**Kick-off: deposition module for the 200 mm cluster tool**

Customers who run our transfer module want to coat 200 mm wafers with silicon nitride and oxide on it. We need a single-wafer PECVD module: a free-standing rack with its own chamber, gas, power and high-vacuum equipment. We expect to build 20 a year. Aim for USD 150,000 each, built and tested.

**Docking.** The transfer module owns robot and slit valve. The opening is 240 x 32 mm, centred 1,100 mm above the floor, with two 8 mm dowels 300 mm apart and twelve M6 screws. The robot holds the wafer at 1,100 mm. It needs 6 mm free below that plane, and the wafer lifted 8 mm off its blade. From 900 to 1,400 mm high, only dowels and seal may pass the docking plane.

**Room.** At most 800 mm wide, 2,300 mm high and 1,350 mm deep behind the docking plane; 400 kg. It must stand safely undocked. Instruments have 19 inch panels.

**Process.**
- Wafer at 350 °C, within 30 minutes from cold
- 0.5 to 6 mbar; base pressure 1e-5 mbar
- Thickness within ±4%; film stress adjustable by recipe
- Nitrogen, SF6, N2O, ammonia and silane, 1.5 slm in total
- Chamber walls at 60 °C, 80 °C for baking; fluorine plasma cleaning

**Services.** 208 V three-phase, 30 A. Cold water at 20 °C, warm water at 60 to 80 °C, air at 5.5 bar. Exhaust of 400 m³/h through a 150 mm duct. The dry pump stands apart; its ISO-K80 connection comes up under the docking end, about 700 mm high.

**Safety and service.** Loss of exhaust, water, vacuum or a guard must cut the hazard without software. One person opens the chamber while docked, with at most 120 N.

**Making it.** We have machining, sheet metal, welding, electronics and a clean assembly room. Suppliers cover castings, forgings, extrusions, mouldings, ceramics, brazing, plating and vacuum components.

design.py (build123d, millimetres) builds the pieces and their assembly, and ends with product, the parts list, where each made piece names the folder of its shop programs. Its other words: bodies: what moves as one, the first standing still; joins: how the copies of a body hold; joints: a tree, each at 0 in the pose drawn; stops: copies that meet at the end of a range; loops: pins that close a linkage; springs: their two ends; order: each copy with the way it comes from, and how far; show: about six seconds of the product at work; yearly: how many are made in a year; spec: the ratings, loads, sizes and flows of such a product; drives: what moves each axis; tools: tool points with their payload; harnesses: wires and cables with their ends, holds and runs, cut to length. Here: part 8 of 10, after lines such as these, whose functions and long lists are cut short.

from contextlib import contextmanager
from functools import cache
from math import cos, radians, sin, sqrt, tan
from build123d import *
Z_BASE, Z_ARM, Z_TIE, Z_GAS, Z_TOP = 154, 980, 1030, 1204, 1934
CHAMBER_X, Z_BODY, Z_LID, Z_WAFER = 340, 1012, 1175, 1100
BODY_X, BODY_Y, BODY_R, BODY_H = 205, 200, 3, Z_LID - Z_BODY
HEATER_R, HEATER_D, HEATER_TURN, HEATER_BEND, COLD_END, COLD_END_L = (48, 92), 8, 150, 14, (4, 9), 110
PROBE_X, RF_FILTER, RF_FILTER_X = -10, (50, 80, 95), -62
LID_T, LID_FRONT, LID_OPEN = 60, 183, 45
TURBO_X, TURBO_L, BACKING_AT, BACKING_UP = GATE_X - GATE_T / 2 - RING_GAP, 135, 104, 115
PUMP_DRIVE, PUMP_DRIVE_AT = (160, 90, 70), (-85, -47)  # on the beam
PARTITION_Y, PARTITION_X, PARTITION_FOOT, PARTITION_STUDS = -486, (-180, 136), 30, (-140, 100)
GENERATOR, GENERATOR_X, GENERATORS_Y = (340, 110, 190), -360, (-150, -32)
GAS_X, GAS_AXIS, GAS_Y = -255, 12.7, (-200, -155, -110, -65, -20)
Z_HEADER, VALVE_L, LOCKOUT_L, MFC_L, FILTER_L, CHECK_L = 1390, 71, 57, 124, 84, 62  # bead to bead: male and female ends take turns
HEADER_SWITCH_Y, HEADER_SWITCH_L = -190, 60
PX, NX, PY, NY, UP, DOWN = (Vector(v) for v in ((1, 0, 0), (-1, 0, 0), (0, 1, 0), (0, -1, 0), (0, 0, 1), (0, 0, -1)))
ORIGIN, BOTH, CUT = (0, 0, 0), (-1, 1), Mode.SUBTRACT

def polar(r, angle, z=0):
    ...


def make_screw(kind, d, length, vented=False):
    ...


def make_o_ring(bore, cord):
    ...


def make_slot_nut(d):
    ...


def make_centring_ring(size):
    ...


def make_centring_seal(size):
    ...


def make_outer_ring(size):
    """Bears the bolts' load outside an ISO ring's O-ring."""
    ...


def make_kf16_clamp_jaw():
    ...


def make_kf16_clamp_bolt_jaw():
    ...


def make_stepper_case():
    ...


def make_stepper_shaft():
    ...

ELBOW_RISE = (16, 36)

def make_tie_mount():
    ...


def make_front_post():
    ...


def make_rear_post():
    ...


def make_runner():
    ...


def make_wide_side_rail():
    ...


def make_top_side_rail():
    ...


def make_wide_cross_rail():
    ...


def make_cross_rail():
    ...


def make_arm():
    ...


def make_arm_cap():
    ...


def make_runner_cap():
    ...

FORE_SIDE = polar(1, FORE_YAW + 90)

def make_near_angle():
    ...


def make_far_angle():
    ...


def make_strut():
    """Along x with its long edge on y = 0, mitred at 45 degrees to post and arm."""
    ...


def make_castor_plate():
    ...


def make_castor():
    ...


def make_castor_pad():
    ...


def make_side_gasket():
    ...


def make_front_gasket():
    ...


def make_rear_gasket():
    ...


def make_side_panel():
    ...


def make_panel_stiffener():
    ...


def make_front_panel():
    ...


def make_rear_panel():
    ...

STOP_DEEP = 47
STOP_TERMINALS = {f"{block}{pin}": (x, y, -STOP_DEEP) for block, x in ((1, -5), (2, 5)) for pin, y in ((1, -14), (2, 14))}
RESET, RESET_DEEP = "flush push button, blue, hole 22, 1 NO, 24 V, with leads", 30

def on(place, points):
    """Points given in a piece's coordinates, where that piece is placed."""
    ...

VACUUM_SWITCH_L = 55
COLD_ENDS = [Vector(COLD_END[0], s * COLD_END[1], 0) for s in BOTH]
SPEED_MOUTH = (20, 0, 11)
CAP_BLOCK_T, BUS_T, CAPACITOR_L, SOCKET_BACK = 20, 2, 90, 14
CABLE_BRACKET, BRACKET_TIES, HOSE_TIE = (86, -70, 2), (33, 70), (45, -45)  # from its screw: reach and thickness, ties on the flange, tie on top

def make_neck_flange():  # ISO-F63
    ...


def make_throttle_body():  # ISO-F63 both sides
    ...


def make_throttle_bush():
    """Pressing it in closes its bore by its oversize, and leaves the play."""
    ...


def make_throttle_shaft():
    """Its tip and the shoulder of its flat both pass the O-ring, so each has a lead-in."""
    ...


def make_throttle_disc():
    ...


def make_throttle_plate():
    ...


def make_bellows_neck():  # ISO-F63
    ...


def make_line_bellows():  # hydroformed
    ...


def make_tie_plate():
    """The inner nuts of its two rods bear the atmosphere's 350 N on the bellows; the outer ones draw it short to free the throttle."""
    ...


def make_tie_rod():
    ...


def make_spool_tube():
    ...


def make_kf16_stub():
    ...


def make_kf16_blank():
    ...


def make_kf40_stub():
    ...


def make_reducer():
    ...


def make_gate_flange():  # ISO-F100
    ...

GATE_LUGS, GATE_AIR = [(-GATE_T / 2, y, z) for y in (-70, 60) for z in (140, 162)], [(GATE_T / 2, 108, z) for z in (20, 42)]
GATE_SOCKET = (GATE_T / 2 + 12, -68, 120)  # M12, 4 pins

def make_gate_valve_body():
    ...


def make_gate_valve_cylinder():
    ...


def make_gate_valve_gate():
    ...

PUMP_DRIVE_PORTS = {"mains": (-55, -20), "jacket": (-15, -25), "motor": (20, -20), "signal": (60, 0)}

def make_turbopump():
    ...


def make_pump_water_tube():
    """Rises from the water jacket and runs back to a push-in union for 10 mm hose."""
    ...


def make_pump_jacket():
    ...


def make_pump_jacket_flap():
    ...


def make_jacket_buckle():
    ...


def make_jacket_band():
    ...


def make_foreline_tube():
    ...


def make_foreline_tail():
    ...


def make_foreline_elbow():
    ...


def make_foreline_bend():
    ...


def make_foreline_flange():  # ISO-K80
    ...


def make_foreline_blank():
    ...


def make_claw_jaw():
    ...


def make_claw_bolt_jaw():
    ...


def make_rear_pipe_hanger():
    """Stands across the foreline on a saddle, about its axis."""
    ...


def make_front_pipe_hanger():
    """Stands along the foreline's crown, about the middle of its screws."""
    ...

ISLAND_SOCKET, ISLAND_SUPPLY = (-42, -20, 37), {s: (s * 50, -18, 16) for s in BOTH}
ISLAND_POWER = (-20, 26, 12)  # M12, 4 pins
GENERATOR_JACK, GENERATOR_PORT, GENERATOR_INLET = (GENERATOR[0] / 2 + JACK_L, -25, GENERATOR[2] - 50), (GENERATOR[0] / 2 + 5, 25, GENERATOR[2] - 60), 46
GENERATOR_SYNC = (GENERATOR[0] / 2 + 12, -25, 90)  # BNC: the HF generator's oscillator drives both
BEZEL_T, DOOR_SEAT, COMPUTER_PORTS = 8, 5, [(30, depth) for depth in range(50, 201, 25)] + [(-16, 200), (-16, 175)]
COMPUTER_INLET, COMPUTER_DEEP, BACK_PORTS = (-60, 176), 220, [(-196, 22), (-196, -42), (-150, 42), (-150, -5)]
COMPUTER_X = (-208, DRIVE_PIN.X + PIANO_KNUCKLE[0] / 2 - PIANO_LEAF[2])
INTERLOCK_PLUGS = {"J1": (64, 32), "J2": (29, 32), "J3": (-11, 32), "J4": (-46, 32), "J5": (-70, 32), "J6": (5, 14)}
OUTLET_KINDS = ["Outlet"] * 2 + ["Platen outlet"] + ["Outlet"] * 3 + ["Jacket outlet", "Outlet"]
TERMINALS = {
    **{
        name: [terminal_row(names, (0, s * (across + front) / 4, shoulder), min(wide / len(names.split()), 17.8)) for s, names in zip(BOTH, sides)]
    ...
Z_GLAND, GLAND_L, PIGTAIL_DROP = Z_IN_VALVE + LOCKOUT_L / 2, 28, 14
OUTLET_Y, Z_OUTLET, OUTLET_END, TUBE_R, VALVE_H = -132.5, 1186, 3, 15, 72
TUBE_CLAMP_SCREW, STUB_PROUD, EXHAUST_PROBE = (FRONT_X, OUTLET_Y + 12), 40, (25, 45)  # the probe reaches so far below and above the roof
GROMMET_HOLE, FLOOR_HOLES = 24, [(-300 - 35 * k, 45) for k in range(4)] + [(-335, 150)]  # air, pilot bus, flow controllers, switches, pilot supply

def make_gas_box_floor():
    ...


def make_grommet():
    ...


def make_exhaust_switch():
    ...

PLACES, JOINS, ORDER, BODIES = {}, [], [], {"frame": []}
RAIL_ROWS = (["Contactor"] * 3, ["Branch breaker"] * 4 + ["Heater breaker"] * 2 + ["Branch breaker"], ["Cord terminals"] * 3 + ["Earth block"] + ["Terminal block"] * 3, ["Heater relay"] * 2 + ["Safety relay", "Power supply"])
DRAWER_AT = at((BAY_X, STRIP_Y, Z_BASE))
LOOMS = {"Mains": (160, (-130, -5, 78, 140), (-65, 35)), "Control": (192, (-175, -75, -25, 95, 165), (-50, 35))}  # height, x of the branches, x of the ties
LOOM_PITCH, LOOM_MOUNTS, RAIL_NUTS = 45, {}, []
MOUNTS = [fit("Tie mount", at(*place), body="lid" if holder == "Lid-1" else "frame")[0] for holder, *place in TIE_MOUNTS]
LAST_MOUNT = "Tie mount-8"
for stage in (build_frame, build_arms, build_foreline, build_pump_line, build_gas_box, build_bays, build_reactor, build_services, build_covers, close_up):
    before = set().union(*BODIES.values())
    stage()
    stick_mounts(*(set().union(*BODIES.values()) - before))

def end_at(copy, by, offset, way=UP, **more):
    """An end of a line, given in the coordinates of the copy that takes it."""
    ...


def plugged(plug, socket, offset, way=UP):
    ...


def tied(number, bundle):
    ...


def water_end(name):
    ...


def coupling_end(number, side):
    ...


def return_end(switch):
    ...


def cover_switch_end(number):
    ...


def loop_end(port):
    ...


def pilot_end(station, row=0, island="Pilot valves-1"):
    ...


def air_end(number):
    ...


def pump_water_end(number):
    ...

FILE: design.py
def pump_drive_end(port, by, proud, **more):
    return end_at("Pump controller-1", by, (*PUMP_DRIVE_PORTS[port], PUMP_DRIVE[2] + proud), **more)


def elbow_end(copy, rise):
    return end_at(copy, "fitting", (20, 0, rise), PX)


def computer_end(number):
    z, depth = COMPUTER_PORTS[number]
    return end_at("Computer-1", "D-sub 15", (COMPUTER_X[0] - 5, z, -depth), NX, row=list(UP), keyed="coding pins")


def back_end(number, **more):
    return end_at("Computer-1", "D-sub 15", (*BACK_PORTS[number], -COMPUTER_DEEP - 5), DOWN, row=list(UP), keyed="coding pins", **more)


def control_end(number, **more):
    return end_at(f"Control socket-{number}", "M12 8", (0, 0, 14), keyed="colour rings", **more)


def gland_hold(copy):
    grip = end_at(copy, copy, (0, 0, 12))
    return {"by": copy, "at": grip["at"], "along": grip["out"]}


def terminal_end(copy, side=0):
    """A row of terminals."""
    name = copy.rsplit("-", 1)[0]
    out, pins = TERMINALS[name][side]
    if name == "Earth stud":
        return end_at(copy, "ring M6", pins["1"], out, row=end_at(copy, "", ORIGIN)["out"])
    middle = sum(pins.values(), Vector()) / len(pins)
    return end_at(copy, "ferrule", middle, out, pins={pin: end_at(copy, "", point)["at"] for pin, point in pins.items()})


def stepper_end(number):
    return end_at(f"Stepper case-{number}", "JST PH 4", (-21, 0, -27), NX)


def stop_end(number):
    copy = f"Stop button contacts-{number}"
    return end_at(copy, "ferrule", (0, 0, -STOP_DEEP), DOWN, pins={pin: end_at(copy, "", point)["at"] for pin, point in STOP_TERMINALS.items()})


def through_floor(number):
    """The way up through a grommet of the gas box."""
    return [[*FLOOR_HOLES[number], Z_GAS + s * 18] for s in BOTH]


def cable(kind, d, start, end, **more):
    return {"kind": kind, "d": d, "from": start, "to": end, **more}


def single(name, sort, start, via, end, holds=None, cores=None, **run):
    """One hose or cable from end to end."""
    return {"name": name, "ends": {"a": start, "b": end}, "holds": holds or {}, "runs": [{"via": ["a", *via, "b"], **run}], "cables": [cable(*sort, "a", "b", **({"cores": cores} if cores else {}))]}


def bond(name, first, via, last, holds=None):
    """An earth wire between two studs of its own."""
    ends = {end: terminal_end(f"Earth stud-{number}") for end, number in zip("ab", (first, last))}
    return {"name": f"{name} bond", "after": f"Earth stud-{last}", "ends": ends, "holds": holds or {}, "runs": [["a", *via, "b"]], "wires": [["PE", "a.1", "b.1", "6 mm2 green-yellow"]]}


def filter_end(by, y, z):
    return end_at("Heater filter-1", by, (RF_FILTER[0] / 2, y, z), PX)


def jacket_end(name, point, out):
    return {"on": f"{name} jacket-1", "by": "lead", "at": list(point), "out": list(out)}


def cord_cores(load, amps):
    return [[f"{load} line", "1", "1", "brown", amps], [f"{load} return", "2", "2", "blue", amps], ["PE", "3", "3", "green-yellow", 0]]


def jacket_cores(amps):
    return cord_cores("jacket", amps)


def switch_cable(switch, *cores):
    """From the drawer's plug, in which the loops are linked, to a switch; a core is its net and its pin at either end."""
    colours = ("brown", "white", "blue", "black")
    return cable(f"grey {len(cores)}x0.25 cable", 2.5 + len(cores) / 2, "drawer", switch, cores=[[net, str(a), str(b), colour, 0.05] for (net, a, b), colour in zip(cores, colours)])


def socket_cups(number):
    return end_at(f"Control socket-{number}", "solder", (0, 0, -SOCKET_BACK), DOWN, pitch=2)


def inlet_leads(name, socket, offset, size, amps, via):
    """Both leads of a unit under the inlet cover to its socket."""
    return {
        "name": f"{name} leads", "after": "Cover post-1", "ends": {"unit": end_at(f"{name}-1", "lead", offset), "socket": socket_cups(socket)}, "runs": [["unit", *via, "socket"]],
        "wires": [[f"{name} {pole}", f"unit.{pin}", f"socket.{pin}", f"{size} {colour} PTFE", amps] for pin, pole, colour in ((1, "plus", "red"), (2, "minus", "white"))],
    }

def match_leads(name, board, socket, steppers, switch):
    """Supply and bus from a match's socket to its board, and from there to both steppers; the cover's switch has two pins of its own."""
    def leads(job, ref, end, nets, via):
        return {
            "name": f"{name} {job} leads", "after": f"Control socket-{socket}", "ends": {"board": {"board": f"Match board-{board}", "ref": ref, "keyed": "lead lengths"}, "unit": end}, "runs": [["board", *via, "unit"]],
            "wires": [[net, f"board.{pin}", f"unit.{pin}", f"AWG24 {colour} PTFE", amps] for pin, (net, colour, amps) in enumerate(nets, 1)],
        }

    phases = (("A1", "black"), ("A2", "green"), ("B1", "red"), ("B2", "blue"))
    supply = leads("supply", "J1", socket_cups(socket), (("VIN", "red", 1), ("GND", "black", 1), ("BUS_A", "white", 0.05), ("BUS_B", "yellow", 0.05)), [60])
    supply["ends"]["cover"] = cover_switch_end(switch)
    supply["runs"].append(["cover", 120, *map(list, on(PLACES["Motor shelf"][board - 1], [(50, -66, 20), (8, -64, 16)])), "unit"])
    supply["wires"] += [[f"cover {job}", f"cover.{pin}", f"unit.{pin + 4}", "AWG24 orange PTFE", 0.05] for pin, job in ((1, "in"), (2, "out"))]
    return [
        supply,
        *[leads(job, ref, stepper_end(k), [(f"{job.upper()}_{phase}", colour, 1) for phase, colour in phases], [55]) for job, ref, k in zip(("load", "tune"), ("J2", "J3"), steppers)],
    ]


WATER_HOSE, CLEAR_HOSE, AIR_HOSE, GAS_HOSE = ("yellow PU hose 10x7", 10), ("clear PU hose 10x7", 10), ("grey PU hose 4x2.5", 4), ("convoluted 316L gas hose 12x6", 12)
SIGNAL, GREY_SIGNAL, PINK_SIGNAL = ((f"{colour} 8x0.25 screened cable", 6) for colour in ("black", "grey", "pink"))
COAX, CORD, HEATER_CORD = ("RF coax", 8), ("3x1.5 cable", 7.1), ("white 3x1.5 silicone cable", 7.1)
JACKET_CORD, SENSOR = ("black 3x0.75 silicone cable", 6), ("grey 4x0.25 screened twisted-pair cable", 4.5)
BLACK_HOSE, SENSE_HOSE, MOTOR_CABLE = ("black PU hose 10x7", 10), ("clear PVC hose 8x5", 8), ("grey 4x1.5 screened cable", 8.5)
MAINS_CORES = [[net, net, net, colour, amps] for net, colour, amps in (("L1", "brown", 17), ("L2", "black", 17), ("L3", "grey", 17), ("PE", "green-yellow", 0))]
AIR_FEED = ("grey PU hose 6x4", 6)
WARM_HOSE, CLEAR_WARM_HOSE = ((f"{colour} soft PTFE hose 10x7", 10) for colour in ("yellow", "clear"))  # for water to 100 C
LOOP_CABLE = ("grey 2x0.25 cable", 3.5)
BRACKET_AT = PLACES["Cable bracket"][0].position


def flange_tie(number, bundle):
    return {"tie": "Cable bracket-1", "at": list(BRACKET_AT + Vector(BRACKET_TIES[number], CABLE_BRACKET[1] - bundle / 2 - 0.3, -14)), "along": list(DOWN)}


def service_outlets(pin, numbers=(6, 5, 4, 1, 2, 8)):
    return " ".join(f"O{k}.{pin}" for k in numbers)


def tagged(letter, names, first=1):
    return {f"{letter}{k + 1}": f"{name}-{names[:k].count(name) + first}" for k, name in enumerate(names)}


TAGS = tagged("F", RAIL_ROWS[1]) | tagged("O", OUTLET_KINDS) | tagged("P", ["Multipole socket"] * 3, 2)  # the drawer's units as the circuit diagram names them
for tag, unit in (
    ("Z", "Mains filter"), ("Q", "Main breaker"), ("K", "Contactor"), ("V", "Heater relay"), ("G", "Power supply"), ("A", "Safety relay"),
    ("S", "Pump station"), ("XC", "Cord terminals"), ("XE", "Earth block"), ("X", "Terminal block"), ("E", "Earth stud"),
):
    TAGS |= tagged(tag, [unit] * len(PLACES[unit]))
FEEDER, TAP, LINE, RETURN, EARTH = (f"{size} mm2 {colour} 600 V" for size, colour in ((6, "black"), (4, "black"), (1.5, "black"), (1.5, "white"), (1.5, "green-yellow")))
PLUS, MINUS = "0.5 mm2 red", "0.5 mm2 white"
CIRCUITS = [  # behind F1 to F7: name, amps, fed by, its two clamps, the line's terminals, the return's
    ("pc", 2.2, "K1", "T2b T3", "XC1.L", "XC1.N"),
    ("outlet", 2.2, "K1", "T1 T2", service_outlets("L"), service_outlets("N")),
    ("HF", 5.3, "K2", "T1 T2", "XC3.L", "XC3.N"),
    ("Bias", 4.3, "K2", "T2b T3", "XC2.L", "XC2.N"),
    ("platen", 8.2, "K3", "T1 T3", "V1.1", "O3.N"),
    ("jacket", 2.4, "K3", "T2 T3b", "V2.1", "O7.N"),
    ("supply", 1.4, "K3", "L1b L2b", "G1.L", "G1.N"),
]
MAINS_WIRES = [  # net, wire, amps, terminals in turn
    *[(f"Q1 L{k}", FEEDER, 17, f"Q1.T{k} Z1.L{k}") for k in "123"],
    *[(f"filtered L{k}", FEEDER, 17, way) for k in "123" for way in (f"Z1.T{k} K1.L{k}", f"K1.L{k}b K2.L{k}", f"K2.L{k}b K3.L{k}")],
    *[
        (f"{feed if clamp[0] == 'T' else 'filtered'} L{clamp[1]}", TAP, amps, f"{feed}.{clamp} F{k}.{pole}")
        for k, (_, amps, feed, clamps, *_) in enumerate(CIRCUITS, 1) for clamp, pole in zip(clamps.split(), "13")
    ],
    *[(f"{name} line", LINE, amps, f"F{k}.2 {loads}") for k, (name, amps, _, _, loads, _) in enumerate(CIRCUITS, 1)],
    *[(f"{name} return", RETURN, amps, f"F{k}.4 {loads}") for k, (name, amps, *_, loads) in enumerate(CIRCUITS, 1)],
    ("platen switched", LINE, 8.2, "V1.2 O3.L"),
    ("jacket switched", LINE, 2.4, "V2.2 O7.L"),
    ("PE", "6 mm2 green-yellow 600 V", 0, "E2.1 XE1.1"),
    *[("PE", EARTH, 0, f"XE1.{k} {loads}") for k, loads in enumerate(("XC1.PE", "XC2.PE", "XC3.PE", "O3.PE", "O7.PE", "G1.PE", service_outlets("PE", (6, 5, 4, 1, 2)), "O8.PE"), 2)],
]
BOARD_NETS = {  # of the interlock board's plugs
    "J1": ("VIN", "GND", "+24V", "SAFE", "PLATEN_ON", "JACKETS_ON", "GND"),
    "J2": ("+24V", "GND", "LID", "VACUUM", "PLATEN_ON", "JACKETS_ON", "SAFE", "GAS_ON"),
    "J3": ("+24V", "DOOR", "+24V", "EXHAUST", "+24V", "WATER", "PUMP_A", "PUMP_B", "BLOWER_A", "BLOWER_B"),
    "J4": ("SAFE", "PUMP_HOLD", "PUMP_RUN", "PUMP_RUN", "BLOWER_HOLD", "BLOWER_RUN"),
    "J5": ("SAFE", "RF_ON", "HEAT_ON", "GND"),
    "J6": ("+24V", "COVERS", "HEADER", "PUMP_RUN", "PUMP_OK"),
}
BOARD_WIRES = {
    "J1": (None, None, "A1.A1 A1.13", "A1.14", "V1.A1", "V2.A1", "V1.A2 V2.A2"),
    "J2": [f"X1.{k}" for k in range(11, 19)],
    "J3": [f"X2.{k}" for k in range(11, 17)] + [f"X3.{k}" for k in range(15, 19)],
    "J4": [f"S{k}.{pin}" for k in (1, 2) for pin in (11, 12, 14)],
    "J5": ("K1.A1", "K2.A1", "K3.A1", "K1.A2 K2.A2 K3.A2"),
    "J6": ("P2.9", "P2.10", "P2.11", "P1.5", "P1.6"),
}
STOP_NETS = ("S11", "S12", "S21", "S22")
CONTROL_WIRES = [
    ("VIN", "1.5 mm2 red", 2, "J1.1 G1.P1"),  # ahead of the board's 2.5 A fuse, these two bear all that the supply can give
    ("GND", "1.5 mm2 white", 2, "J1.2 G1.M1"),
    *[(net, MINUS if net == "GND" else PLUS, 0.3, f"{ref}.{k} {loads}") for ref, nets in BOARD_NETS.items() for k, (net, loads) in enumerate(zip(nets, BOARD_WIRES[ref]), 1) if loads],
    *[(net, MINUS if net == "GND" else PLUS, 0.3, f"X1.{k} P2.{k}") for k, net in enumerate(BOARD_NETS["J2"], 1)],
    *[(net, PLUS, 0.05, f"X2.{k} P3.{k + 4}") for k, net in enumerate(BOARD_NETS["J3"][:6], 1)],
    *[(net, MINUS, 0.1, f"X3.{k + 4} P1.{k}") for k, net in enumerate(BOARD_NETS["J3"][6:], 1)],
    *[(net, PLUS, 0.05, way) for k, net in enumerate(STOP_NETS, 1) for way in (f"A1.{net} X3.{k + 10}", f"X3.{k} P3.{k}")],
    *[(net, MINUS, 0.05, way) for net, way in (("reset", "A1.S33 X2.17"), ("reset", "X2.7 P3.11"), ("feedback 1", "X2.8 P3.12"))],
    *[(f"feedback {k}", MINUS, 0.05, way) for k, way in enumerate(("X2.18 K1.21", "K1.22 K2.22", "K2.21 K3.21", "K3.22 A1.S34"), 1)],
    ("GND", MINUS, 0.1, "G1.M2 A1.A2"),
]


def loom(name, connections):
    """A comb of tied wires: its back lies along the partition, a branch runs above each row of terminals, and a drop leads to each unit."""
    z, branches, ties = LOOMS[name]
    back, level = PARTITION_Y + 13, DRAWER_AT.position + UP * z
    ends, wires, runs, stations = {}, [], [], {x: {back} for x in branches}
    holds = {f"{x}/{back}": {"at": list(level + (x, back)), "along": list(PX)} for x in branches[1:-1] + ties}
    for x, mount in zip(ties, LOOM_MOUNTS[name]):
        holds[f"{x}/{back}"]["tie"] = mount

    def pin_of(terminal):
        tag, pin = terminal.split(".")
        if tag in INTERLOCK_PLUGS:
            ends[tag] = {"board": "Interlock board-1", "ref": tag}
            return terminal
        side = next(k for k, (_, pins) in enumerate(TERMINALS[TAGS[tag].rsplit("-", 1)[0]]) if pin in pins)
        ends[tag + "ab"[side]] = terminal_end(TAGS[tag], side)
        return f"{tag}{'ab'[side]}.{pin}"

    for net, size, amps, terminals in connections:
        pins = [pin_of(terminal) for terminal in terminals.split()]
        wires += [[net, a, b, size, amps] for a, b in zip(pins, pins[1:])]
    for key, end in ends.items():
        end = end_at("Interlock board-1", "", (*INTERLOCK_PLUGS[key], 16)) if "board" in end else end
        knee = Vector(end["at"]) + Vector(end["out"]) * 27 - level
        reach = knee.X if knee.Y > PARTITION_Y else max(knee.X, PARTITION_X[1] + 16) if knee.X > 0 else PARTITION_X[0] - 10  # round the partition's nearer edge
        x, y = min(branches, key=lambda x: abs(x - reach)), back + LOOM_PITCH * max(0, round((knee.Y - back) / LOOM_PITCH - 1.2))
        bends = [Vector(reach, back)] * (reach < PARTITION_X[0] and knee.Y < PARTITION_Y) + [Vector(reach, knee.Y)] + [knee] * (end["out"][2] < 0.5)
        stations[x].add(y)
        holds[f"{x}/{y}"] = {"at": list(level + (x, y)), "along": list(PY if y > back else PX)}
        runs.append({"via": [f"{x}/{y}", 0, *[list(level + p) for p in bends], key], "dressed": True})
    first, *inner, last = ([(x, y) for y in sorted(stations[x])] for x in branches)
    for trunk in (first[::-1] + [(x, back) for x in sorted(branches[1:-1] + ties)] + last, *inner):
        via = [step for x, y in trunk for step in ([f"{x}/{y}", 0] if f"{x}/{y}" in holds else [list(level + (x, y))])]
        runs.append({"via": via[:-1], "dressed": True, "cover": "ties"})
    return {"name": f"{name} loom", "after": RAIL_NUTS[-1], "ends": ends, "holds": holds, "runs": runs, "wires": wires}


HARNESSES = [
    loom("Mains", MAINS_WIRES),
    loom("Control", CONTROL_WIRES),
    *match_leads("Upper", 1, 1, (2, 3), 3),
    *match_leads("Lower", 2, 4, (4, 5), 4),
    single("Upper match water out", WATER_HOSE, coupling_end(1, 1), [580, [80, -236, 1290], [105, -236, 1390], [195, -230, 1460]], elbow_end("Hose elbow-2", ELBOW_RISE[0])),
    single("Upper match water in", WATER_HOSE, coupling_end(2, 1), [600, [102, -244, 1290], [125, -250, 1385], [215, -250, 1455]], elbow_end("Hose elbow-1", ELBOW_RISE[0])),
    single("Coupling return", WATER_HOSE, water_end("coil return"), [230, [45, -205, 1095], [105, -232, 1092]], coupling_end(1, -1)),
    single("Coupling supply", WATER_HOSE, water_end("coil supply"), [230, [66, -212, 1082], [125, -240, 1078]], coupling_end(2, -1)),
    single("Lid water in", WARM_HOSE, elbow_end("Hose elbow-7", ELBOW_RISE[0]), [275, [125, -270, 1020], [220, -296, 1012], "arm", 595, [425, -296, 1005], [490, -280, 1120], [420, -255, 1265], "lid", 134], elbow_end("Long hose elbow-1", ELBOW_RISE[1]),
           {"arm": tied(8, 10), "lid": {"tie": "Cable bracket-1", "at": list(BRACKET_AT + Vector(*HOSE_TIE, CABLE_BRACKET[2] + 5.3)), "along": list(NX)}}),
    single("Lid water out", WARM_HOSE, elbow_end("Hose elbow-8", ELBOW_RISE[0]), [135, [100, -280, 1005], "arm", 520, [300, -300, 1030], [345, -295, 1120], "lid", 255, [420, -225, 1325]], water_end("lid out"), {"arm": tied(55, 10), "lid": flange_tie(1, 10)}),
    single("Base water in", CLEAR_WARM_HOSE, water_end("warm supply"), [465, [495, 170, 810], [425, 135, 765], [352, 92, 825]], water_end("base in")),
    single("Base water out", CLEAR_WARM_HOSE, water_end("base out"), [525, [325, -85, 840], [220, -125, 795], [105, -160, 850]], elbow_end("Hose elbow-3", ELBOW_RISE[0])),
    single("Warm return", CLEAR_WARM_HOSE, elbow_end("Hose elbow-4", ELBOW_RISE[0]), [535, [85, -100, 875], [110, 40, 880], [165, 172, 940], "angle", 320, [350, 195, 870], [410, 194, 820]], return_end("Warm flow switch"), {"angle": tied(40, 10)}),
    single("Turbopump water in", BLACK_HOSE, pump_water_end(2), [395, [-475, 5, 780], [-430, -35, 775], [-320, -10, 762], "gate", 675, [-50, 18, 770], [70, 35, 870], [160, 192, 940], "angle", 385, [385, 216, 870], [450, 216, 800]], water_end("cold supply"),
           {"gate": tied(38, 10), "angle": tied(50, 10)}),
    single("Turbopump water out", BLACK_HOSE, elbow_end("Hose elbow-5", ELBOW_RISE[0]), [452, [32, -125, 860], [-45, -45, 805], [-130, 10, 792], "gate", 400, [-345, -10, 805], [-440, -12, 815], [-478, 30, 810]], pump_water_end(1),
           {"gate": tied(39, 10)}),
    single("Lower match water in", CLEAR_HOSE, elbow_end("Hose elbow-6", ELBOW_RISE[0]), [535, [45, -100, 900], [85, 50, 905], [140, 200, 940], "angle", 735, [330, 222, 900], [405, 240, 740], [395, 260, 620], [335, 250, 495]], water_end("match in"),
           {"angle": tied(51, 10)}),
    single("Lower match water out", CLEAR_HOSE, return_end("Flow switch"), [578, [440, 205, 770], [365, 255, 630], [295, 245, 500]], water_end("match out")),
    single("Exhaust sense", SENSE_HOSE, end_at("Exhaust switch-1", "fitting", (0, 0, 52)), [310, [-530, -150, 1350], "low", 303, "high", 175], end_at("Exhaust probe-1", "fitting", DOWN * EXHAUST_PROBE[0], DOWN),
           {"low": tied(47, 8), "high": tied(48, 8)}),
    single("Process gas", GAS_HOSE, {"on": "Gas outlet tube-1", "by": "weld", "at": [OUTLET_END, OUTLET_Y, Z_OUTLET], "out": list(PX)}, [735, [66, -135, 1265], [90, -120, 1420], [210, -60, 1515], [320, -5, 1460]], end_at("Female gland-6", "fitting", (0, 0, GLAND_L)), cover="blue conduit 17"),
    {
        "name": "Lift lines",
        "ends": {**{f"pilot{k}": pilot_end(5, 2 - k) for k in (1, 2)}, **{f"port{k}": end_at(f"Speed control-{k}", "fitting", SPEED_MOUTH, PX) for k in (1, 2)}},
        "holds": {"pair": {"at": [500, -135, 905], "along": [-0.2, 0.3, -0.9]}, "bracket": tied(27, 8)},
        "runs": [
            ["pilot1", 72, "pair"], ["pilot2", 85, "pair"], {"via": ["pair", 260, [455, -85, 755], "bracket"], "cover": "ties"},
            ["bracket", 138, [436, 44, 728], "port1"], ["bracket", 190, [440, 28, 760], "port2"],
        ],
        "cables": [cable(*AIR_HOSE, f"pilot{k}", f"port{k}") for k in (1, 2)],
    },
    {
        "name": "Valve lines",
        "ends": {
            **{f"pilot{k}": pilot_end(*port) for k, port in enumerate(((0, 0), (0, 1), (1, 0), (2, 0)))},
            **{f"valve{k}": end_at("Gate valve body-1", "fitting", port, PX) for k, port in enumerate(GATE_AIR)},
            **{f"valve{k + 1}": air_end(k) | {"after": "Air elbow-2"} for k in (1, 2)},
            "pc": back_end(1), "coils": end_at("Pilot valves-1", "M12 8", ISLAND_SOCKET, exit=list(NX)),
            **{name: end_at(f"{name} valves-1", "fitting", ISLAND_SUPPLY[-1], NX) for name in ("Pilot", "Gas pilot")},
        },
        "holds": {"valves": tied(23, 14), "angle": tied(9, 14), "shelf": tied(10, 10), "deck": tied(24, 6)},
        "runs": [
            *[[f"pilot{k}", length, [428, -158, 953], "valves"] for k, length in enumerate((136, 136, 148, 162))], {"via": ["valves", 115, "angle", 605, [60, -120, 940], [-100, 20, 945], "shelf"], "cover": "ties"},
            *[["shelf", length, [-120, 225, 880], [-135, 218, 790], f"valve{k}"] for k, length in enumerate((290, 275))],
            ["shelf", 180, [-118, 220, 900], "valve2"], ["shelf", 270, [-170, 222, 925], [-250, 222, 905], "valve3"],
            ["coils", 102, "valves"], ["Pilot", 85, "valves"], ["angle", 520, [60, -150, 925], [-45, -60, 960], [-75, -20, 1020], "pc"],
            ["angle", 560, [60, -105, 955], [-45, -15, 968], [-72, 12, 992], [-130, 38, 996], "deck", 420, [-290, 44, 1080], *through_floor(0), "Gas pilot"],
        ],
        "cables": [*[cable(*AIR_HOSE, f"pilot{k}", f"valve{k}") for k in range(4)], cable(*GREY_SIGNAL, "pc", "coils"), cable(*AIR_FEED, "Pilot", "Gas pilot")],
    },
    single("Gas pilot cable", GREY_SIGNAL, back_end(2, exit=list(NX)), [360, [-290, 45, 1136], *through_floor(1)], end_at("Gas pilot valves-1", "M12 8", ISLAND_SOCKET, exit=[0, -0.5, -0.87], fitted_in_place=True)),
    {
        "name": "Gas bus",
        "ends": {"mfc6": back_end(3, exit=list(NX), fitted_in_place=True), **{f"mfc{k}": end_at(f"Flow controller-{k}", "D-sub 9", (0, 0, 128), row=list(UP), keyed="addresses") for k in range(1, 6)}},
        "runs": [["mfc6", 724, [-320, 45, 1092], *through_floor(2), [-440, 20, 1480], [-462, -10, 1548], "mfc5"], *[[f"mfc{k + 1}", 125, f"mfc{k}"] for k in range(1, 5)]],
        "cables": [cable(*SENSOR, f"mfc{k + 1}", f"mfc{k}") for k in range(1, 6)],
    },
    *[
        single(f"Gas pilot {k}", AIR_HOSE, pilot_end(k, 1, "Gas pilot valves-1"), [420 - 53 * k, [-325, 20, Z_HEADER - 28 + 11 * k], [-338, y + 25, Z_HEADER + 6 * k]], air_end(k + 2))
        for k, y in enumerate(GAS_Y, 1)
    ],
    single("Gas pilot 6", AIR_HOSE, pilot_end(0, 1, "Gas pilot valves-1"), [226, [-315, 10, 1340]], air_end(8)),
    {
        "name": "Gas inlet pilots",
        "ends": {**{f"pilot{k}": pilot_end(k, 0, "Gas pilot valves-1") for k in range(1, 6)}, **{f"valve{k}": air_end(k + 8) for k in range(1, 6)}},
        "holds": {"sheaf": {"at": [-263, 35, 1480], "along": list(UP)}, "plate": tied(49, 11)},
        "runs": [
            *[[f"pilot{k}", 141 - 11 * k, "sheaf"] for k in range(1, 6)], {"via": ["sheaf", 255, "plate"], "cover": "ties"},
            *[["plate", 472 - 54 * k, [-300, 38, 1870 - 7 * k], [-338, y + 45, 1875 - 6 * k], f"valve{k}"] for k, y in enumerate(GAS_Y, 1)],
        ],
        "cables": [cable(*AIR_HOSE, f"pilot{k}", f"valve{k}") for k in range(1, 6)],
    },
    {
        "name": "Safety loop",
        "ends": {
            "drawer": plugged("Multipole plug-3", "Multipole socket-4", (0, 0, 26)),
            **{side: stop_end(k) for k, side in enumerate(("near", "far"), 1)}, **{f"flow{k}": end_at(f"{name}-1", "lead", (9, 0, 24), PX) for k, name in ((1, "Flow switch"), (2, "Warm flow switch"))},
            "door": end_at("Interlock switch-1", "lead", (-18, 0, 5), NX), "exhaust": end_at("Exhaust switch-1", "lead", (30, 0, 12), PX),
            "reset": end_at("Reset button-1", "lead", (0, 0, -RESET_DEEP), DOWN),
        },
        "holds": {
            "base": tied(34, 13), "post": tied(35, 13), "bulkhead": tied(15, 11), "fork": {"at": [10, -6, 830], "along": list(UP)}, "rail": tied(16, 7), "angle": tied(17, 7),
            "eaves": tied(25, 7), "ceiling": tied(26, 7), "floor": tied(18, 7), "corner": tied(31, 3.5), "sill": tied(22, 3.5),
        },
        "runs": [
            {"via": ["drawer", 215, [-35, 12, 230], "base", 245, "post"], "cover": "pink spiral"},
            {"via": ["post", 405, [-45, 170, 410], [-14, 30, 450], "bulkhead", 275, "fork", 200, "rail"], "cover": "ties"},
            ["fork", 300, [25, -60, 880], [60, -200, 875], "near"], ["fork", 315, [25, 50, 885], [60, 200, 875], "far"], ["fork", 365, [32, 50, 895], [100, 205, 885], "reset"],
            ["fork", 475, [40, 60, 915], [150, 215, 912], "angle"], *[["angle", length, f"flow{k}"] for k, length in ((1, 135), (2, 115))],
            ["rail", 225, [5, 0, 1110], "eaves", 142, "ceiling", 310, [-320, 12, 1188], [-378, 36, 1168], *through_floor(3), "floor"], ["floor", 90, "exhaust"],
            ["floor", 125, "corner", 130, "sill", 135, [-590, -235, 1250], "door"],
        ],
        "cables": [
            switch_cable("near", ("S11", 1, 11), ("stop link 1", 14, 12), ("S21", 3, 21), ("stop link 2", 15, 22)),
            switch_cable("far", ("stop link 1", 14, 11), ("S12", 2, 12), ("stop link 2", 15, 21), ("S22", 4, 22)), switch_cable("reset", ("reset", 11, 1), ("feedback 1", 12, 2)),
            switch_cable("door", ("+24V", 5, 1), ("DOOR", 6, 2)), switch_cable("exhaust", ("+24V", 7, 1), ("EXHAUST", 8, 2)),
            switch_cable("flow1", ("+24V", 9, 1), ("water link", 13, 2)), switch_cable("flow2", ("water link", 13, 1), ("WATER", 10, 2)),
        ],
    },
    {
        "name": "Generator controls",
        "ends": {"pc": back_end(0), **{name: end_at(f"{name} generator-1", "D-sub 15", GENERATOR_PORT, PX, row=list(UP), keyed="addresses") for name in ("HF", "Bias")}},
        "runs": [["pc", 205, [-112, -30, 1090], [-100, -95, 1095], "HF"], ["HF", 225, [-85, -95, 1102], [-85, -35, 1102], "Bias"]],
        "cables": [cable(*SENSOR, "pc", "HF"), cable(*SENSOR, "HF", "Bias")],
    },
    single("Generator reference", ("RF coax", 5), end_at("HF generator-1", "BNC", GENERATOR_SYNC, PX), [210, [-95, -150, 1065], [-95, -82, 1065]], end_at("Bias generator-1", "BNC", GENERATOR_SYNC, PX)),
    {
        "name": "Turbopump cables",
        "ends": {
            **{port: pump_drive_end(port, "M12 power", 12, exit=list(DOWN), keyed="codes S and T") for port in ("motor", "jacket")},
            "turbo": end_at("Turbopump-1", "lead", (-27, -37, TURBO_L + 14)), "heater": end_at("Pump jacket-1", "lead", polar(82, -45, 40), polar(1, -45)),
        },
        "holds": {"gate": tied(37, 13)},
        "runs": [
            ["motor", 272, [-125, -50, 790], [-140, 5, 730], "gate"], ["jacket", 302, [-115, -75, 780], [-135, 0, 722], "gate"],
            ["gate", 450, [-310, 5, 700], [-390, 95, 605], [-448, 135, 645], "turbo"], ["gate", 155, [-275, 5, 670], "heater"],
        ],
        "cables": [cable(*MOTOR_CABLE, "motor", "turbo", amps=6.3), cable(*JACKET_CORD, "jacket", "heater", cores=cord_cores("pump jacket", 0.5))],
    },
    {
        "name": "Platen leads", "after": "Heater filter-1",
        "ends": {
            **{f"cold{k}": end_at("Platen heater-1", "lead", p + DOWN * COLD_END_L, DOWN) for k, p in enumerate(COLD_ENDS)},
            **{f"filter{k}": filter_end("screw", s * COLD_END[1], -62) for k, s in enumerate(BOTH)},
        },
        "runs": [[f"cold{k}", 65, f"filter{k}"] for k in (0, 1)],
        "wires": [[f"platen {net}", f"cold{k}.1", f"filter{k}.1", f"1.5 mm2 {colour} PTFE 600 V", 8.2] for k, (net, colour) in enumerate((("line", "brown"), ("return", "blue")))],
    },
    {
        "name": "Thermocouple leads", "after": "Heater filter-1",
        "ends": {"probe": end_at("Thermocouple-1", "lead", (0, 0, -110), DOWN, pitch=1.5, row=list(PY)), "filter": filter_end("screw", 0, -48) | {"pitch": 2.5, "row": list(PY)}},
        "runs": [["probe", 42, "filter"]],
        "wires": [
            [f"{job} {pole}", f"probe.{2 * k + pin}", f"filter.{2 * k + pin}", f"AWG26 {colour} PTFE", 0.01]
            for k, job in enumerate(("control", "cut-out")) for pin, pole, colour in ((1, "plus", "green"), (2, "minus", "white"))
        ],
    },
    single("Bias lead", ("RF coax", 10), plugged("HN plug-1", "Bias jack-1", (0, 0, 26)), [370, [340, -55, 830], [305, -135, 710]], plugged("HN elbow plug-1", "RF output jack-1", (28, 0, 14), PX)),
    inlet_leads("Inlet heater", 2, ORIGIN, "AWG22", 1.7, [170, [395, 5, 1262], [440, -10, 1270]]),
    inlet_leads("Lid probe", 3, (0, 0, 16), "AWG26", 0.01, [150, [395, 95, 1285], [425, 100, 1270]]),
    single("Jacket cord", JACKET_CORD, plugged("Jacket plug-1", "Jacket outlet-1", (0, 0, 48)), [405, [-20, -180, 260], [-14, -120, 420], "bulkhead", 575, [10, -90, 760], [80, -40, 920], [118, -45, 1005], "body", 95], jacket_end("Near body", (123, -BODY_Y, 1030), PY),
           {"bulkhead": tied(13, 6), "body": tied(12, 6)}, jacket_cores(2.4)),
    single("Body jacket link", JACKET_CORD, jacket_end("Near body", (123, -BODY_Y, 1087), PY), [405], jacket_end("Far body", (123, BODY_Y, 1087), NY), cores=jacket_cores(1.7)),
    single("Hinge jacket link", JACKET_CORD, jacket_end("Far body", (111, 212, 1110), NX), [210, [45, 212, 1170]], jacket_end("Far lid", (111, 212, 1235), NX), cores=jacket_cores(1)),
    single("Lid jacket link", JACKET_CORD, jacket_end("Far lid", (158, BODY_Y, 1243), NY), [137, "far", 132, "near", 137], jacket_end("Near lid", (158, -BODY_Y, 1243), PY), {"far": tied(20, 6), "near": tied(30, 6)}, jacket_cores(0.6)),
    single("Front jacket link", JACKET_CORD, jacket_end("Near lid", (470, -BODY_Y, 1243), PY), [130, [478, -130, 1243]], jacket_end("Front lid", (CHAMBER_X + LID_FRONT, -105, 1243), NX), cores=jacket_cores(0.3)),
    {
        "name": "Gauge cables",
        "ends": {
            "pc": computer_end(7) | {"exit": list(NY)},
            "manometer": end_at("Manometer-1", "D-sub 9", (0, 0, 115), row=list(UP), exit=list(PY)), "pirani": end_at("Pirani gauge-2", "M12 5", (0, 0, 85), exit=list(NY)),
            "foreline": end_at("Pirani gauge-1", "M12 5", (0, 0, 85), exit=list(-FORE_SIDE)),
        },
        "holds": {"shelf": tied(21, 4.5)},
        "runs": [["pc", 150, "manometer"], ["pc", 205, [-70, 0, 1082], [-25, -10, 1095], "pirani"], ["pc", 270, [-62, 10, 1050], [-56, -40, 995], "shelf", 295, [-112, -190, 950], [-160, -222, 870], [-208, -190, 810], "foreline"]],
        "cables": [cable(*SENSOR, "pc", gauge) for gauge in ("manometer", "pirani", "foreline")],
    },
    {
        "name": "Chamber sensors",
        "ends": {
            "pc": computer_end(8), "platen": end_at("Heater filter-1", "lead", (0, 25, -RF_FILTER[2]), DOWN),
            **{f"reed{k}": end_at(f"Reed switch-{k}", "lead", (-20, 0, 0), NX) for k in (1, 2)},
            **{f"cover{k}": cover_switch_end(number) for k, number in ((3, 1), (4, 2), (5, 5))}, **{f"loop{k}": loop_end(k) for k in (3, 4, 5)},
        },
        "holds": {"rail": tied(11, 10), "throttle": tied(29, 10), "bracket": tied(14, 9.5), "match": tied(54, 3.5)},
        "runs": [
            ["pc", 135, "rail"], {"via": ["rail", 300, [20, 50, 860], "throttle", 340, [230, 10, 780], [350, -30, 785], "bracket"], "cover": "ties"},
            ["bracket", 185, [340, 50, 800], "platen"], ["bracket", 90, [365, 55, 800], "reed1"], ["bracket", 110, [358, 55, 812], "reed2"],
            ["bracket", 205, [372, 36, 860], [368, 30, 940], "cover3"], ["bracket", 235, [378, 25, 830], [378, -25, 900], "cover4"], ["throttle", 280, [190, 10, 690], "match", 120, "cover5"],
            *[[f"loop{k}", 185 + 5 * k, [20 + 8 * k, 140, 1085], "rail"] for k in (3, 4, 5)],
        ],
        "cables": [cable(*SENSOR, "pc", "platen"), *[cable("black 2x0.14 cable", 2.8, "pc", f"reed{k}") for k in (1, 2)], *[cable(*LOOP_CABLE, f"loop{k}", f"cover{k}") for k in (3, 4, 5)]],
    },
    single("Heater cord", HEATER_CORD, filter_end("lead", -4, -86),
           [200, [368, -4, 892], [415, -2, 875], "bracket", 140, [444, 0, 710], "foot", 650, [425, -80, 585], [330, -180, 580], [80, -225, 520], "tie", 470, [25, -222, 250], [45, -170, 150], [15, -112, 185]],
           plugged("Heater plug-1", "Platen outlet-1", (0, 0, 48)), {"bracket": tied(19, 7), "foot": tied(28, 7), "tie": tied(6, 7)}, cord_cores("platen", 8.2)),
    single("Bias coax", COAX, plugged("RF plug-1", "Bias generator-1", (0, 0, 22)), [160, "tie", 825, [-20, -45, 930], [110, 10, 760], [290, 70, 675], [305, 195, 610]], plugged("RF plug-3", "RF jack-2", (0, 0, 22)), {"tie": tied(7, 8)}),
    {
        "name": "Mains cable", "after": LAST_MOUNT,
        "ends": {
            "supply": {"by": "open", "at": [-630, -325, 95], "out": [0.9, -0.4, 0]}, "jacket": {"by": "strip", "at": list(PLACES["Mains gland"][0].position + PY * 22), "along": list(PY)},
            "breaker": terminal_end("Main breaker-1", 1), "earth": terminal_end("Earth stud-1"),
        },
        "holds": {"gland": gland_hold("Mains gland-1"), "back": tied(45, 11), "front": tied(46, 11)},
        "runs": [
            ["supply", 465, [-470, -375, 105], [-310, -365, 165], "gland", 34, "jacket"], ["jacket", 320, [-262, -216, 205], [-190, -225, 195], [-185, -225, 235], [-262, -240, 240], "earth"],
            {"via": ["jacket", 205, [-245, -218, 178], [-160, -215, 169], "back", 318, "front", 225, [-132, 205, 195], [-140, 180, 255], [-180, 190, 282], "breaker"], "cover": "orange sleeve"},  # live with the breaker off
        ],
        "cables": [cable("4x6 cable", 13.5, "supply", "jacket", cores=MAINS_CORES)],
        "wires": [[net, f"jacket.{net}", f"breaker.{net}" if amps else "earth.1", f"6 mm2 {colour}", amps] for net, _, _, colour, amps in MAINS_CORES],
    },
    bond("Frame", 3, [130, [-188, -277, 178]], 5),
    bond("Chamber", 4, [285, [-95, -145, 410], [-25, -70, 480], "bulkhead", 515, [15, -52, 760], [95, -10, 930]], 6, {"bulkhead": tied(36, 5)}),
    bond("Lid", 7, [135, [128, -82, 1186]], 8),
    {
        "name": "Lid cables",
        "ends": {
            "rf": plugged("RF elbow plug-1", "RF jack-1", (25, 0, 13), PX), "match": control_end(1, exit=[-0.9, -0.4, 0]), "heat": control_end(2), "probe": control_end(3),
            "generator": plugged("RF plug-2", "HF generator-1", (0, 0, 22)), **{f"pc{k}": computer_end(k) for k in (4, 5, 6)}, "loop": loop_end(2),
        },
        "holds": {"lid": flange_tie(0, 16), "arm": tied(1, 16), "fork": tied(32, 16)},
        "runs": [
            ["rf", 345, [300, -200, 1485], [292, -258, 1380], "lid"], ["match", 420, [285, -150, 1505], [280, -250, 1400], "lid"],
            ["heat", 595, [440, -10, 1475], [425, -150, 1495], [350, -250, 1400], "lid"], ["probe", 665, [445, 20, 1485], [435, -160, 1510], [360, -255, 1400], "lid"],
            ["lid", 495, [345, -270, 1130], [405, -272, 1050], [340, -273, 998], "arm"], {"via": ["arm", 268, "fork"], "cover": "ties"}, ["fork", 158, "generator"],
            *[["fork", length, [-70, -170, 1125], [-45, -80, 1160], [-25, 20, 1160], f"pc{k}"] for k, length in enumerate((462, 440, 424), 4)],
            ["pc4", 210, [20, 175, 1125], "loop"],
        ],
        "cables": [cable(*COAX, "generator", "rf"), cable(*SIGNAL, "pc4", "match"), cable(*SIGNAL, "pc5", "heat"), cable(*SIGNAL, "pc6", "probe"), cable(*LOOP_CABLE, "pc4", "loop")],
    },
    {
        "name": "Module controls",
        "ends": {
            "dock": plugged("Dock plug-1", "Dock plug-1", ORIGIN), "drawer": plugged("Multipole plug-2", "Multipole socket-3", (0, 0, 26)),
            "turbo": pump_drive_end("signal", "D-sub 15", 5, row=list(UP)), "match": control_end(4), "throttle": stepper_end(1), **{f"pc{k}": computer_end(k) for k in range(4)},
            "gate": end_at("Gate valve body-1", "M12 4", GATE_SOCKET, PX), "gas": end_at("Gas pilot valves-1", "M12 4", ISLAND_POWER, PY, fitted_in_place=True),
            "lid": end_at("Interlock switch-2", "lead", (0, 0, 10)), "vacuum": end_at("Vacuum switch-1", "lead", (0, 0, VACUUM_SWITCH_L)),
            "covers": loop_end(0), "loop": loop_end(1), "header": end_at("Header switch-1", "M8 3", (0, 0, HEADER_SWITCH_L + 6), exit=list(NX), fitted_in_place=True),
        },
        "holds": {
            "rail": tied(2, 17), "angle": tied(3, 6), "post": tied(4, 12), "nose": tied(41, 3.5), "arm": tied(42, 3.5), "eaves": tied(43, 6.5), "ceiling": tied(44, 6.5),
            "box": {"at": [*FLOOR_HOLES[4], Z_GAS + 30], "along": list(UP)}, "plate": tied(52, 3.5), "floor": tied(53, 3.5),
        },
        "runs": [
            *[[f"pc{k}", length, "rail"] for k, length in enumerate((175, 160, 145, 140))],
            ["rail", 550, [70, 185, 935], [220, 228, 940], [400, 231, 955], "angle"], {"via": ["angle", 345, "dock"], "cover": "white spiral"},
            ["rail", 605, [45, 170, 880], [180, 205, 700], [280, 205, 610], "match"], ["rail", 245, [22, 118, 880], "throttle"],
            ["rail", 320, [5, 100, 945], [-45, 0, 925], "turbo"], ["rail", 320, [0, 105, 930], [-75, 55, 915], [-90, 42, 860], "gate"],
            {"via": ["rail", 370, [20, 190, 880], "post"], "cover": "ties"}, {"via": ["post", 700, [-52, 238, 500], [-30, 236, 260], [10, 195, 180], "drawer"], "cover": "pink spiral"},
            ["lid", 240, [475, 245, 1140], [470, 270, 1020], "nose", 303, "arm", 270, [40, 245, 1030], [28, 185, 1085], "rail"], ["vacuum", 200, [45, 40, 1066], [35, 115, 1080], "rail"],
            ["rail", 235, [20, 150, 1150], "eaves", 162, "ceiling", 170, [-305, 150, 1172], through_floor(4)[0], "box"], ["box", 190, [-290, 200, 1340], "gas"],
            ["box", 145, [-305, 120, 1268], "plate", 195, "floor", 145, "header"], ["covers", 150, [24, 180, 1095], "rail"], ["pc3", 185, [10, 190, 1120], "loop"],
        ],
        "cables": [
            *[cable(*GREY_SIGNAL, f"pc{k}", load) for k, load in ((0, "dock"), (2, "turbo"), (3, "match"))], cable("grey 4x0.25 cable", 4.8, "pc3", "throttle"), cable("grey 4x0.25 cable", 4.5, "pc2", "gate"),
            cable(*PINK_SIGNAL, "drawer", "pc1", cores=[[BOARD_NETS["J2"][pin - 1], str(pin), str(pin), colour, 0.05] for pin, colour in ((2, "white"), (5, "brown"), (6, "green"), (8, "yellow"))]),
            switch_cable("lid", ("+24V", 1, 1), ("LID", 3, 2)), switch_cable("vacuum", ("+24V", 1, 1), ("VACUUM", 4, 2)), switch_cable("gas", ("GAS_ON", 8, 1), ("SAFE", 7, 2), ("GND", 2, 3)),
            switch_cable("covers", ("+24V", 9, 1), ("COVERS", 10, 3)), switch_cable("header", ("SAFE", 7, 1), ("HEADER", 11, 3)), cable(*LOOP_CABLE, "pc3", "loop"),
        ],
    },
    single("Pump interface", PINK_SIGNAL, plugged("Multipole plug-1", "Multipole socket-2", (0, 0, 26)), [335, [-25, 165, 310], [-70, 195, 400], [-75, 200, 470]], end_at("Multipole socket-1", "lead", (0, 0, -16), DOWN)),
    {
        "name": "Rack power", "after": LAST_MOUNT,
        "ends": {
            **{f"block{k}": terminal_end(f"Cord terminals-{k}", 1) for k in (1, 2, 3)},
            **{name: end_at(f"{name} generator-1", "C13", (GENERATOR[0] / 2, 0, GENERATOR_INLET), PX, row=list(PY)) for name in ("HF", "Bias")},
            "pc": end_at("Computer-1", "C13", (COMPUTER_X[0], COMPUTER_INLET[0], -COMPUTER_INLET[1]), NX, row=list(UP), exit=list(NY)),
            "outlet": plugged("Pump plug-1", "Outlet-6", (0, 0, 48)), "pump": pump_drive_end("mains", "C13", 0, row=list(PY), exit=list(DOWN)),
        },
        "holds": {"post": tied(5, 11), "bulkhead": tied(33, 7), **{f"gland{k}": gland_hold(f"Cable gland-{k}") for k in (1, 2, 3)}},
        "runs": [
            ["block3", 350, [-388, -85, 290], [-440, -170, 255], "gland1"], ["block2", 305, [-385, -100, 272], [-415, -185, 232], "gland2"], ["block1", 265, [-381, -115, 255], [-382, -190, 218], "gland3"],
            ["gland1", 790, [-430, -328, 265], [-280, -305, 330], [-130, -240, 470], "post"], ["gland2", 790, [-390, -332, 235], [-250, -305, 310], [-120, -240, 450], "post"],
            ["gland3", 790, [-345, -330, 232], [-220, -305, 290], [-110, -240, 430], "post"],
            ["post", 360, [-55, -195, 900], [-65, -158, 995], "HF"], ["post", 415, [-62, -150, 925], [-68, -80, 1000], "Bias"], ["post", 490, [-60, -140, 930], [-66, -10, 1005], "pc"],
            ["outlet", 185, "bulkhead", 360, [-25, -228, 600], "post"], ["post", 270, [-75, -228, 835], [-115, -180, 810], "pump"],
        ],
        "cables": [cable(*CORD, block, load, cores=cord_cores(load, amps)) for block, load, amps in (("block3", "HF", 5.3), ("block2", "Bias", 4.3), ("block1", "pc", 2.2), ("outlet", "pump", 2.2))],
    },
]

if __name__ == "__main__":
    assembly = Compound(children=[
        *[place * make_tie_mount() for place in PLACES["Tie mount"]],  # Tie mount
        *[place * make_runner() for place in PLACES["Runner"]],  # Runner
        *[place * make_wide_cross_rail() for place in PLACES["Wide cross rail"]],  # Wide cross rail
        *[place * make_screw("Button", 8, 25) for place in PLACES["Button screw M8x25"]],  # Button screw M8x25
        *[place * make_cross_rail() for place in PLACES["Cross rail"]],  # Cross rail
        *[place * make_front_post() for place in PLACES["Front post"]],  # Front post
        *[place * make_slot_nut(6) for place in PLACES["Slot nut M6"]],  # Slot nut M6
        *[place * make_rear_post() for place in PLACES["Rear post"]],  # Rear post
        *[place * make_slot_nut(8) for place in PLACES["Slot nut M8"]],  # Slot nut M8
        *[place * make_castor_plate() for place in PLACES["Castor plate"]],  # Castor plate
        *[place * make_screw("Button", 8, 20) for place in PLACES["Button screw M8x20"]],  # Button screw M8x20

        *[place * make_castor() for place in PLACES["Castor"]],  # Castor
        *[place * make_castor_pad() for place in PLACES["Castor pad"]],  # Castor pad
        *[place * make_runner_cap() for place in PLACES["Runner cap"]],  # Runner cap
        *[place * make_wide_side_rail() for place in PLACES["Wide side rail"]],  # Wide side rail
        *[place * make_rear_panel() for place in PLACES["Rear panel"]],  # Rear panel
        *[place * make_rear_gasket() for place in PLACES["Rear gasket"]],  # Rear gasket
        *[place * make_gas_box_floor() for place in PLACES["Gas box floor"]],  # Gas box floor
        *[place * make_screw("Button", 6, 12) for place in PLACES["Button screw M6x12"]],  # Button screw M6x12
        *[place * make_grommet() for place in PLACES["Grommet"]],  # Grommet
        *[place * make_exhaust_switch() for place in PLACES["Exhaust switch"]],  # Exhaust switch
        *[place * make_screw("Button", 4, 8) for place in PLACES["Button screw M4x8"]],  # Button screw M4x8
        *[place * make_slot_nut(4) for place in PLACES["Slot nut M4"]],  # Slot nut M4
        *[place * make_front_panel() for place in PLACES["Front panel"]],  # Front panel
        *[place * make_front_gasket() for place in PLACES["Front gasket"]],  # Front gasket
        *[place * make_side_panel() for place in PLACES["Side panel"]],  # Side panel
        *[place * make_side_gasket() for place in PLACES["Side gasket"]],  # Side gasket
        *[place * make_panel_stiffener() for place in PLACES["Panel stiffener"]],  # Panel stiffener
        *[place * make_top_side_rail() for place in PLACES["Top side rail"]],  # Top side rail
        *[place * make_near_angle() for place in PLACES["Near angle"]],  # Near angle
        *[place * make_arm() for place in PLACES["Arm"]],  # Arm
        *[place * make_arm_cap() for place in PLACES["Arm cap"]],  # Arm cap
        *[place * make_strut() for place in PLACES["Strut"]],  # Strut
        *[place * make_far_angle() for place in PLACES["Far angle"]],  # Far angle
        *[place * make_foreline_tube() for place in PLACES["Foreline tube"]],  # Foreline tube
        *[place * make_kf40_stub() for place in PLACES["KF40 stub"]],  # KF40 stub
        *[place * make_kf16_stub() for place in PLACES["KF16 stub"]],  # KF16 stub
        *[place * make_foreline_elbow() for place in PLACES["Foreline elbow"]],  # Foreline elbow
        *[place * make_foreline_tail() for place in PLACES["Foreline tail"]],  # Foreline tail
        *[place * make_foreline_flange() for place in PLACES["Foreline flange"]],  # Foreline flange
        *[place * make_foreline_bend() for place in PLACES["Foreline bend"]],  # Foreline bend
        *[place * make_rear_pipe_hanger() for place in PLACES["Rear pipe hanger"]],  # Rear pipe hanger
        *[place * make_front_pipe_hanger() for place in PLACES["Front pipe hanger"]],  # Front pipe hanger
        *[place * make_centring_ring("ISO80") for place in PLACES["ISO80 ring"]],  # ISO80 ring
        *[place * make_centring_seal("ISO80") for place in PLACES["ISO80 seal"]],  # ISO80 seal
        *[place * make_outer_ring("ISO80") for place in PLACES["ISO80 outer ring"]],  # ISO80 outer ring
        *[place * make_foreline_blank() for place in PLACES["Foreline blank"]],  # Foreline blank
        *[place * make_claw_jaw() for place in PLACES["Claw jaw"]],  # Claw jaw
        *[place * make_claw_bolt_jaw() for place in PLACES["Claw bolt jaw"]],  # Claw bolt jaw
        *[place * make_centring_ring("KF16") for place in PLACES["KF16 ring"]],  # KF16 ring
        *[place * make_centring_seal("KF16") for place in PLACES["KF16 seal"]],  # KF16 seal
        *[place * make_kf16_blank() for place in PLACES["KF16 blank"]],  # KF16 blank
        *[place * make_kf16_clamp_bolt_jaw() for place in PLACES["KF16 clamp bolt jaw"]],  # KF16 clamp bolt jaw
        *[place * make_kf16_clamp_jaw() for place in PLACES["KF16 clamp jaw"]],  # KF16 clamp jaw
        *[place * make_screw("Button", 6, 16) for place in PLACES["Button screw M6x16"]],  # Button screw M6x16
        *[place * make_neck_flange() for place in PLACES["Neck flange"]],  # Neck flange
        *[place * make_spool_tube() for place in PLACES["Spool tube"]],  # Spool tube
        *[place * make_bellows_neck() for place in PLACES["Bellows neck"]],  # Bellows neck
        *[place * make_line_bellows() for place in PLACES["Line bellows"]],  # Line bellows
        *[place * make_tie_plate() for place in PLACES["Tie plate"]],  # Tie plate
        *[place * make_tie_rod() for place in PLACES["Tie rod"]],  # Tie rod
        *[place * make_reducer() for place in PLACES["Reducer"]],  # Reducer
        *[place * make_gate_flange() for place in PLACES["Gate flange"]],  # Gate flange
        *[place * make_centring_ring("ISO100") for place in PLACES["ISO100 ring"]],  # ISO100 ring
        *[place * make_centring_seal("ISO100") for place in PLACES["ISO100 seal"]],  # ISO100 seal
        *[place * make_outer_ring("ISO100") for place in PLACES["ISO100 outer ring"]],  # ISO100 outer ring
        *[place * make_gate_valve_body() for place in PLACES["Gate valve body"]],  # Gate valve body
        *[place * make_gate_valve_cylinder() for place in PLACES["Gate valve cylinder"]],  # Gate valve cylinder
        *[place * make_gate_valve_gate() for place in PLACES["Gate valve gate"]],  # Gate valve gate
        *[place * make_screw("Hexagon", 8, 35) for place in PLACES["Hexagon screw M8x35"]],  # Hexagon screw M8x35
        *[place * make_turbopump() for place in PLACES["Turbopump"]],  # Turbopump
        *[place * make_pump_water_tube() for place in PLACES["Pump water tube"]],  # Pump water tube
        *[place * make_pump_jacket_flap() for place in PLACES["Pump jacket flap"]],  # Pump jacket flap
        *[place * make_pump_jacket() for place in PLACES["Pump jacket"]],  # Pump jacket
        *[place * make_jacket_buckle() for place in PLACES["Jacket buckle"]],  # Jacket buckle
        *[place * make_jacket_band() for place in PLACES["Jacket band"]],  # Jacket band
        *[place * make_centring_ring("ISO63") for place in PLACES["ISO63 ring"]],  # ISO63 ring
        *[place * make_centring_seal("ISO63") for place in PLACES["ISO63 seal"]],  # ISO63 seal
        *[place * make_outer_ring("ISO63") for place in PLACES["ISO63 outer ring"]],  # ISO63 outer ring
        *[place * make_throttle_body() for place in PLACES["Throttle body"]],  # Throttle body
        *[place * make_throttle_bush() for place in PLACES["Throttle bush"]],  # Throttle bush
        *[place * make_o_ring(7.5, 2.5) for place in PLACES["Seal ring 7.5x2.5"]],  # Seal ring 7.5x2.5
        *[place * make_stepper_case() for place in PLACES["Stepper case"]],  # Stepper case
        *[place * make_stepper_shaft() for place in PLACES["Stepper shaft"]],  # Stepper shaft
        *[place * make_throttle_plate() for place in PLACES["Throttle plate"]],  # Throttle plate
        *[place * make_screw("Button", 3, 8) for place in PLACES["Button screw M3x8"]],  # Button screw M3x8
        *[place * make_throttle_shaft() for place in PLACES["Throttle shaft"]],  # Throttle shaft
        *[place * make_screw("Set", 4, 10) for place in PLACES["Set screw M4x10"]],  # Set screw M4x10
        *[place * make_screw("Cap", 5, 16) for place in PLACES["Cap screw M5x16"]],  # Cap screw M5x16
        *[place * make_throttle_disc() for place in PLACES["Throttle disc"]],  # Throttle disc
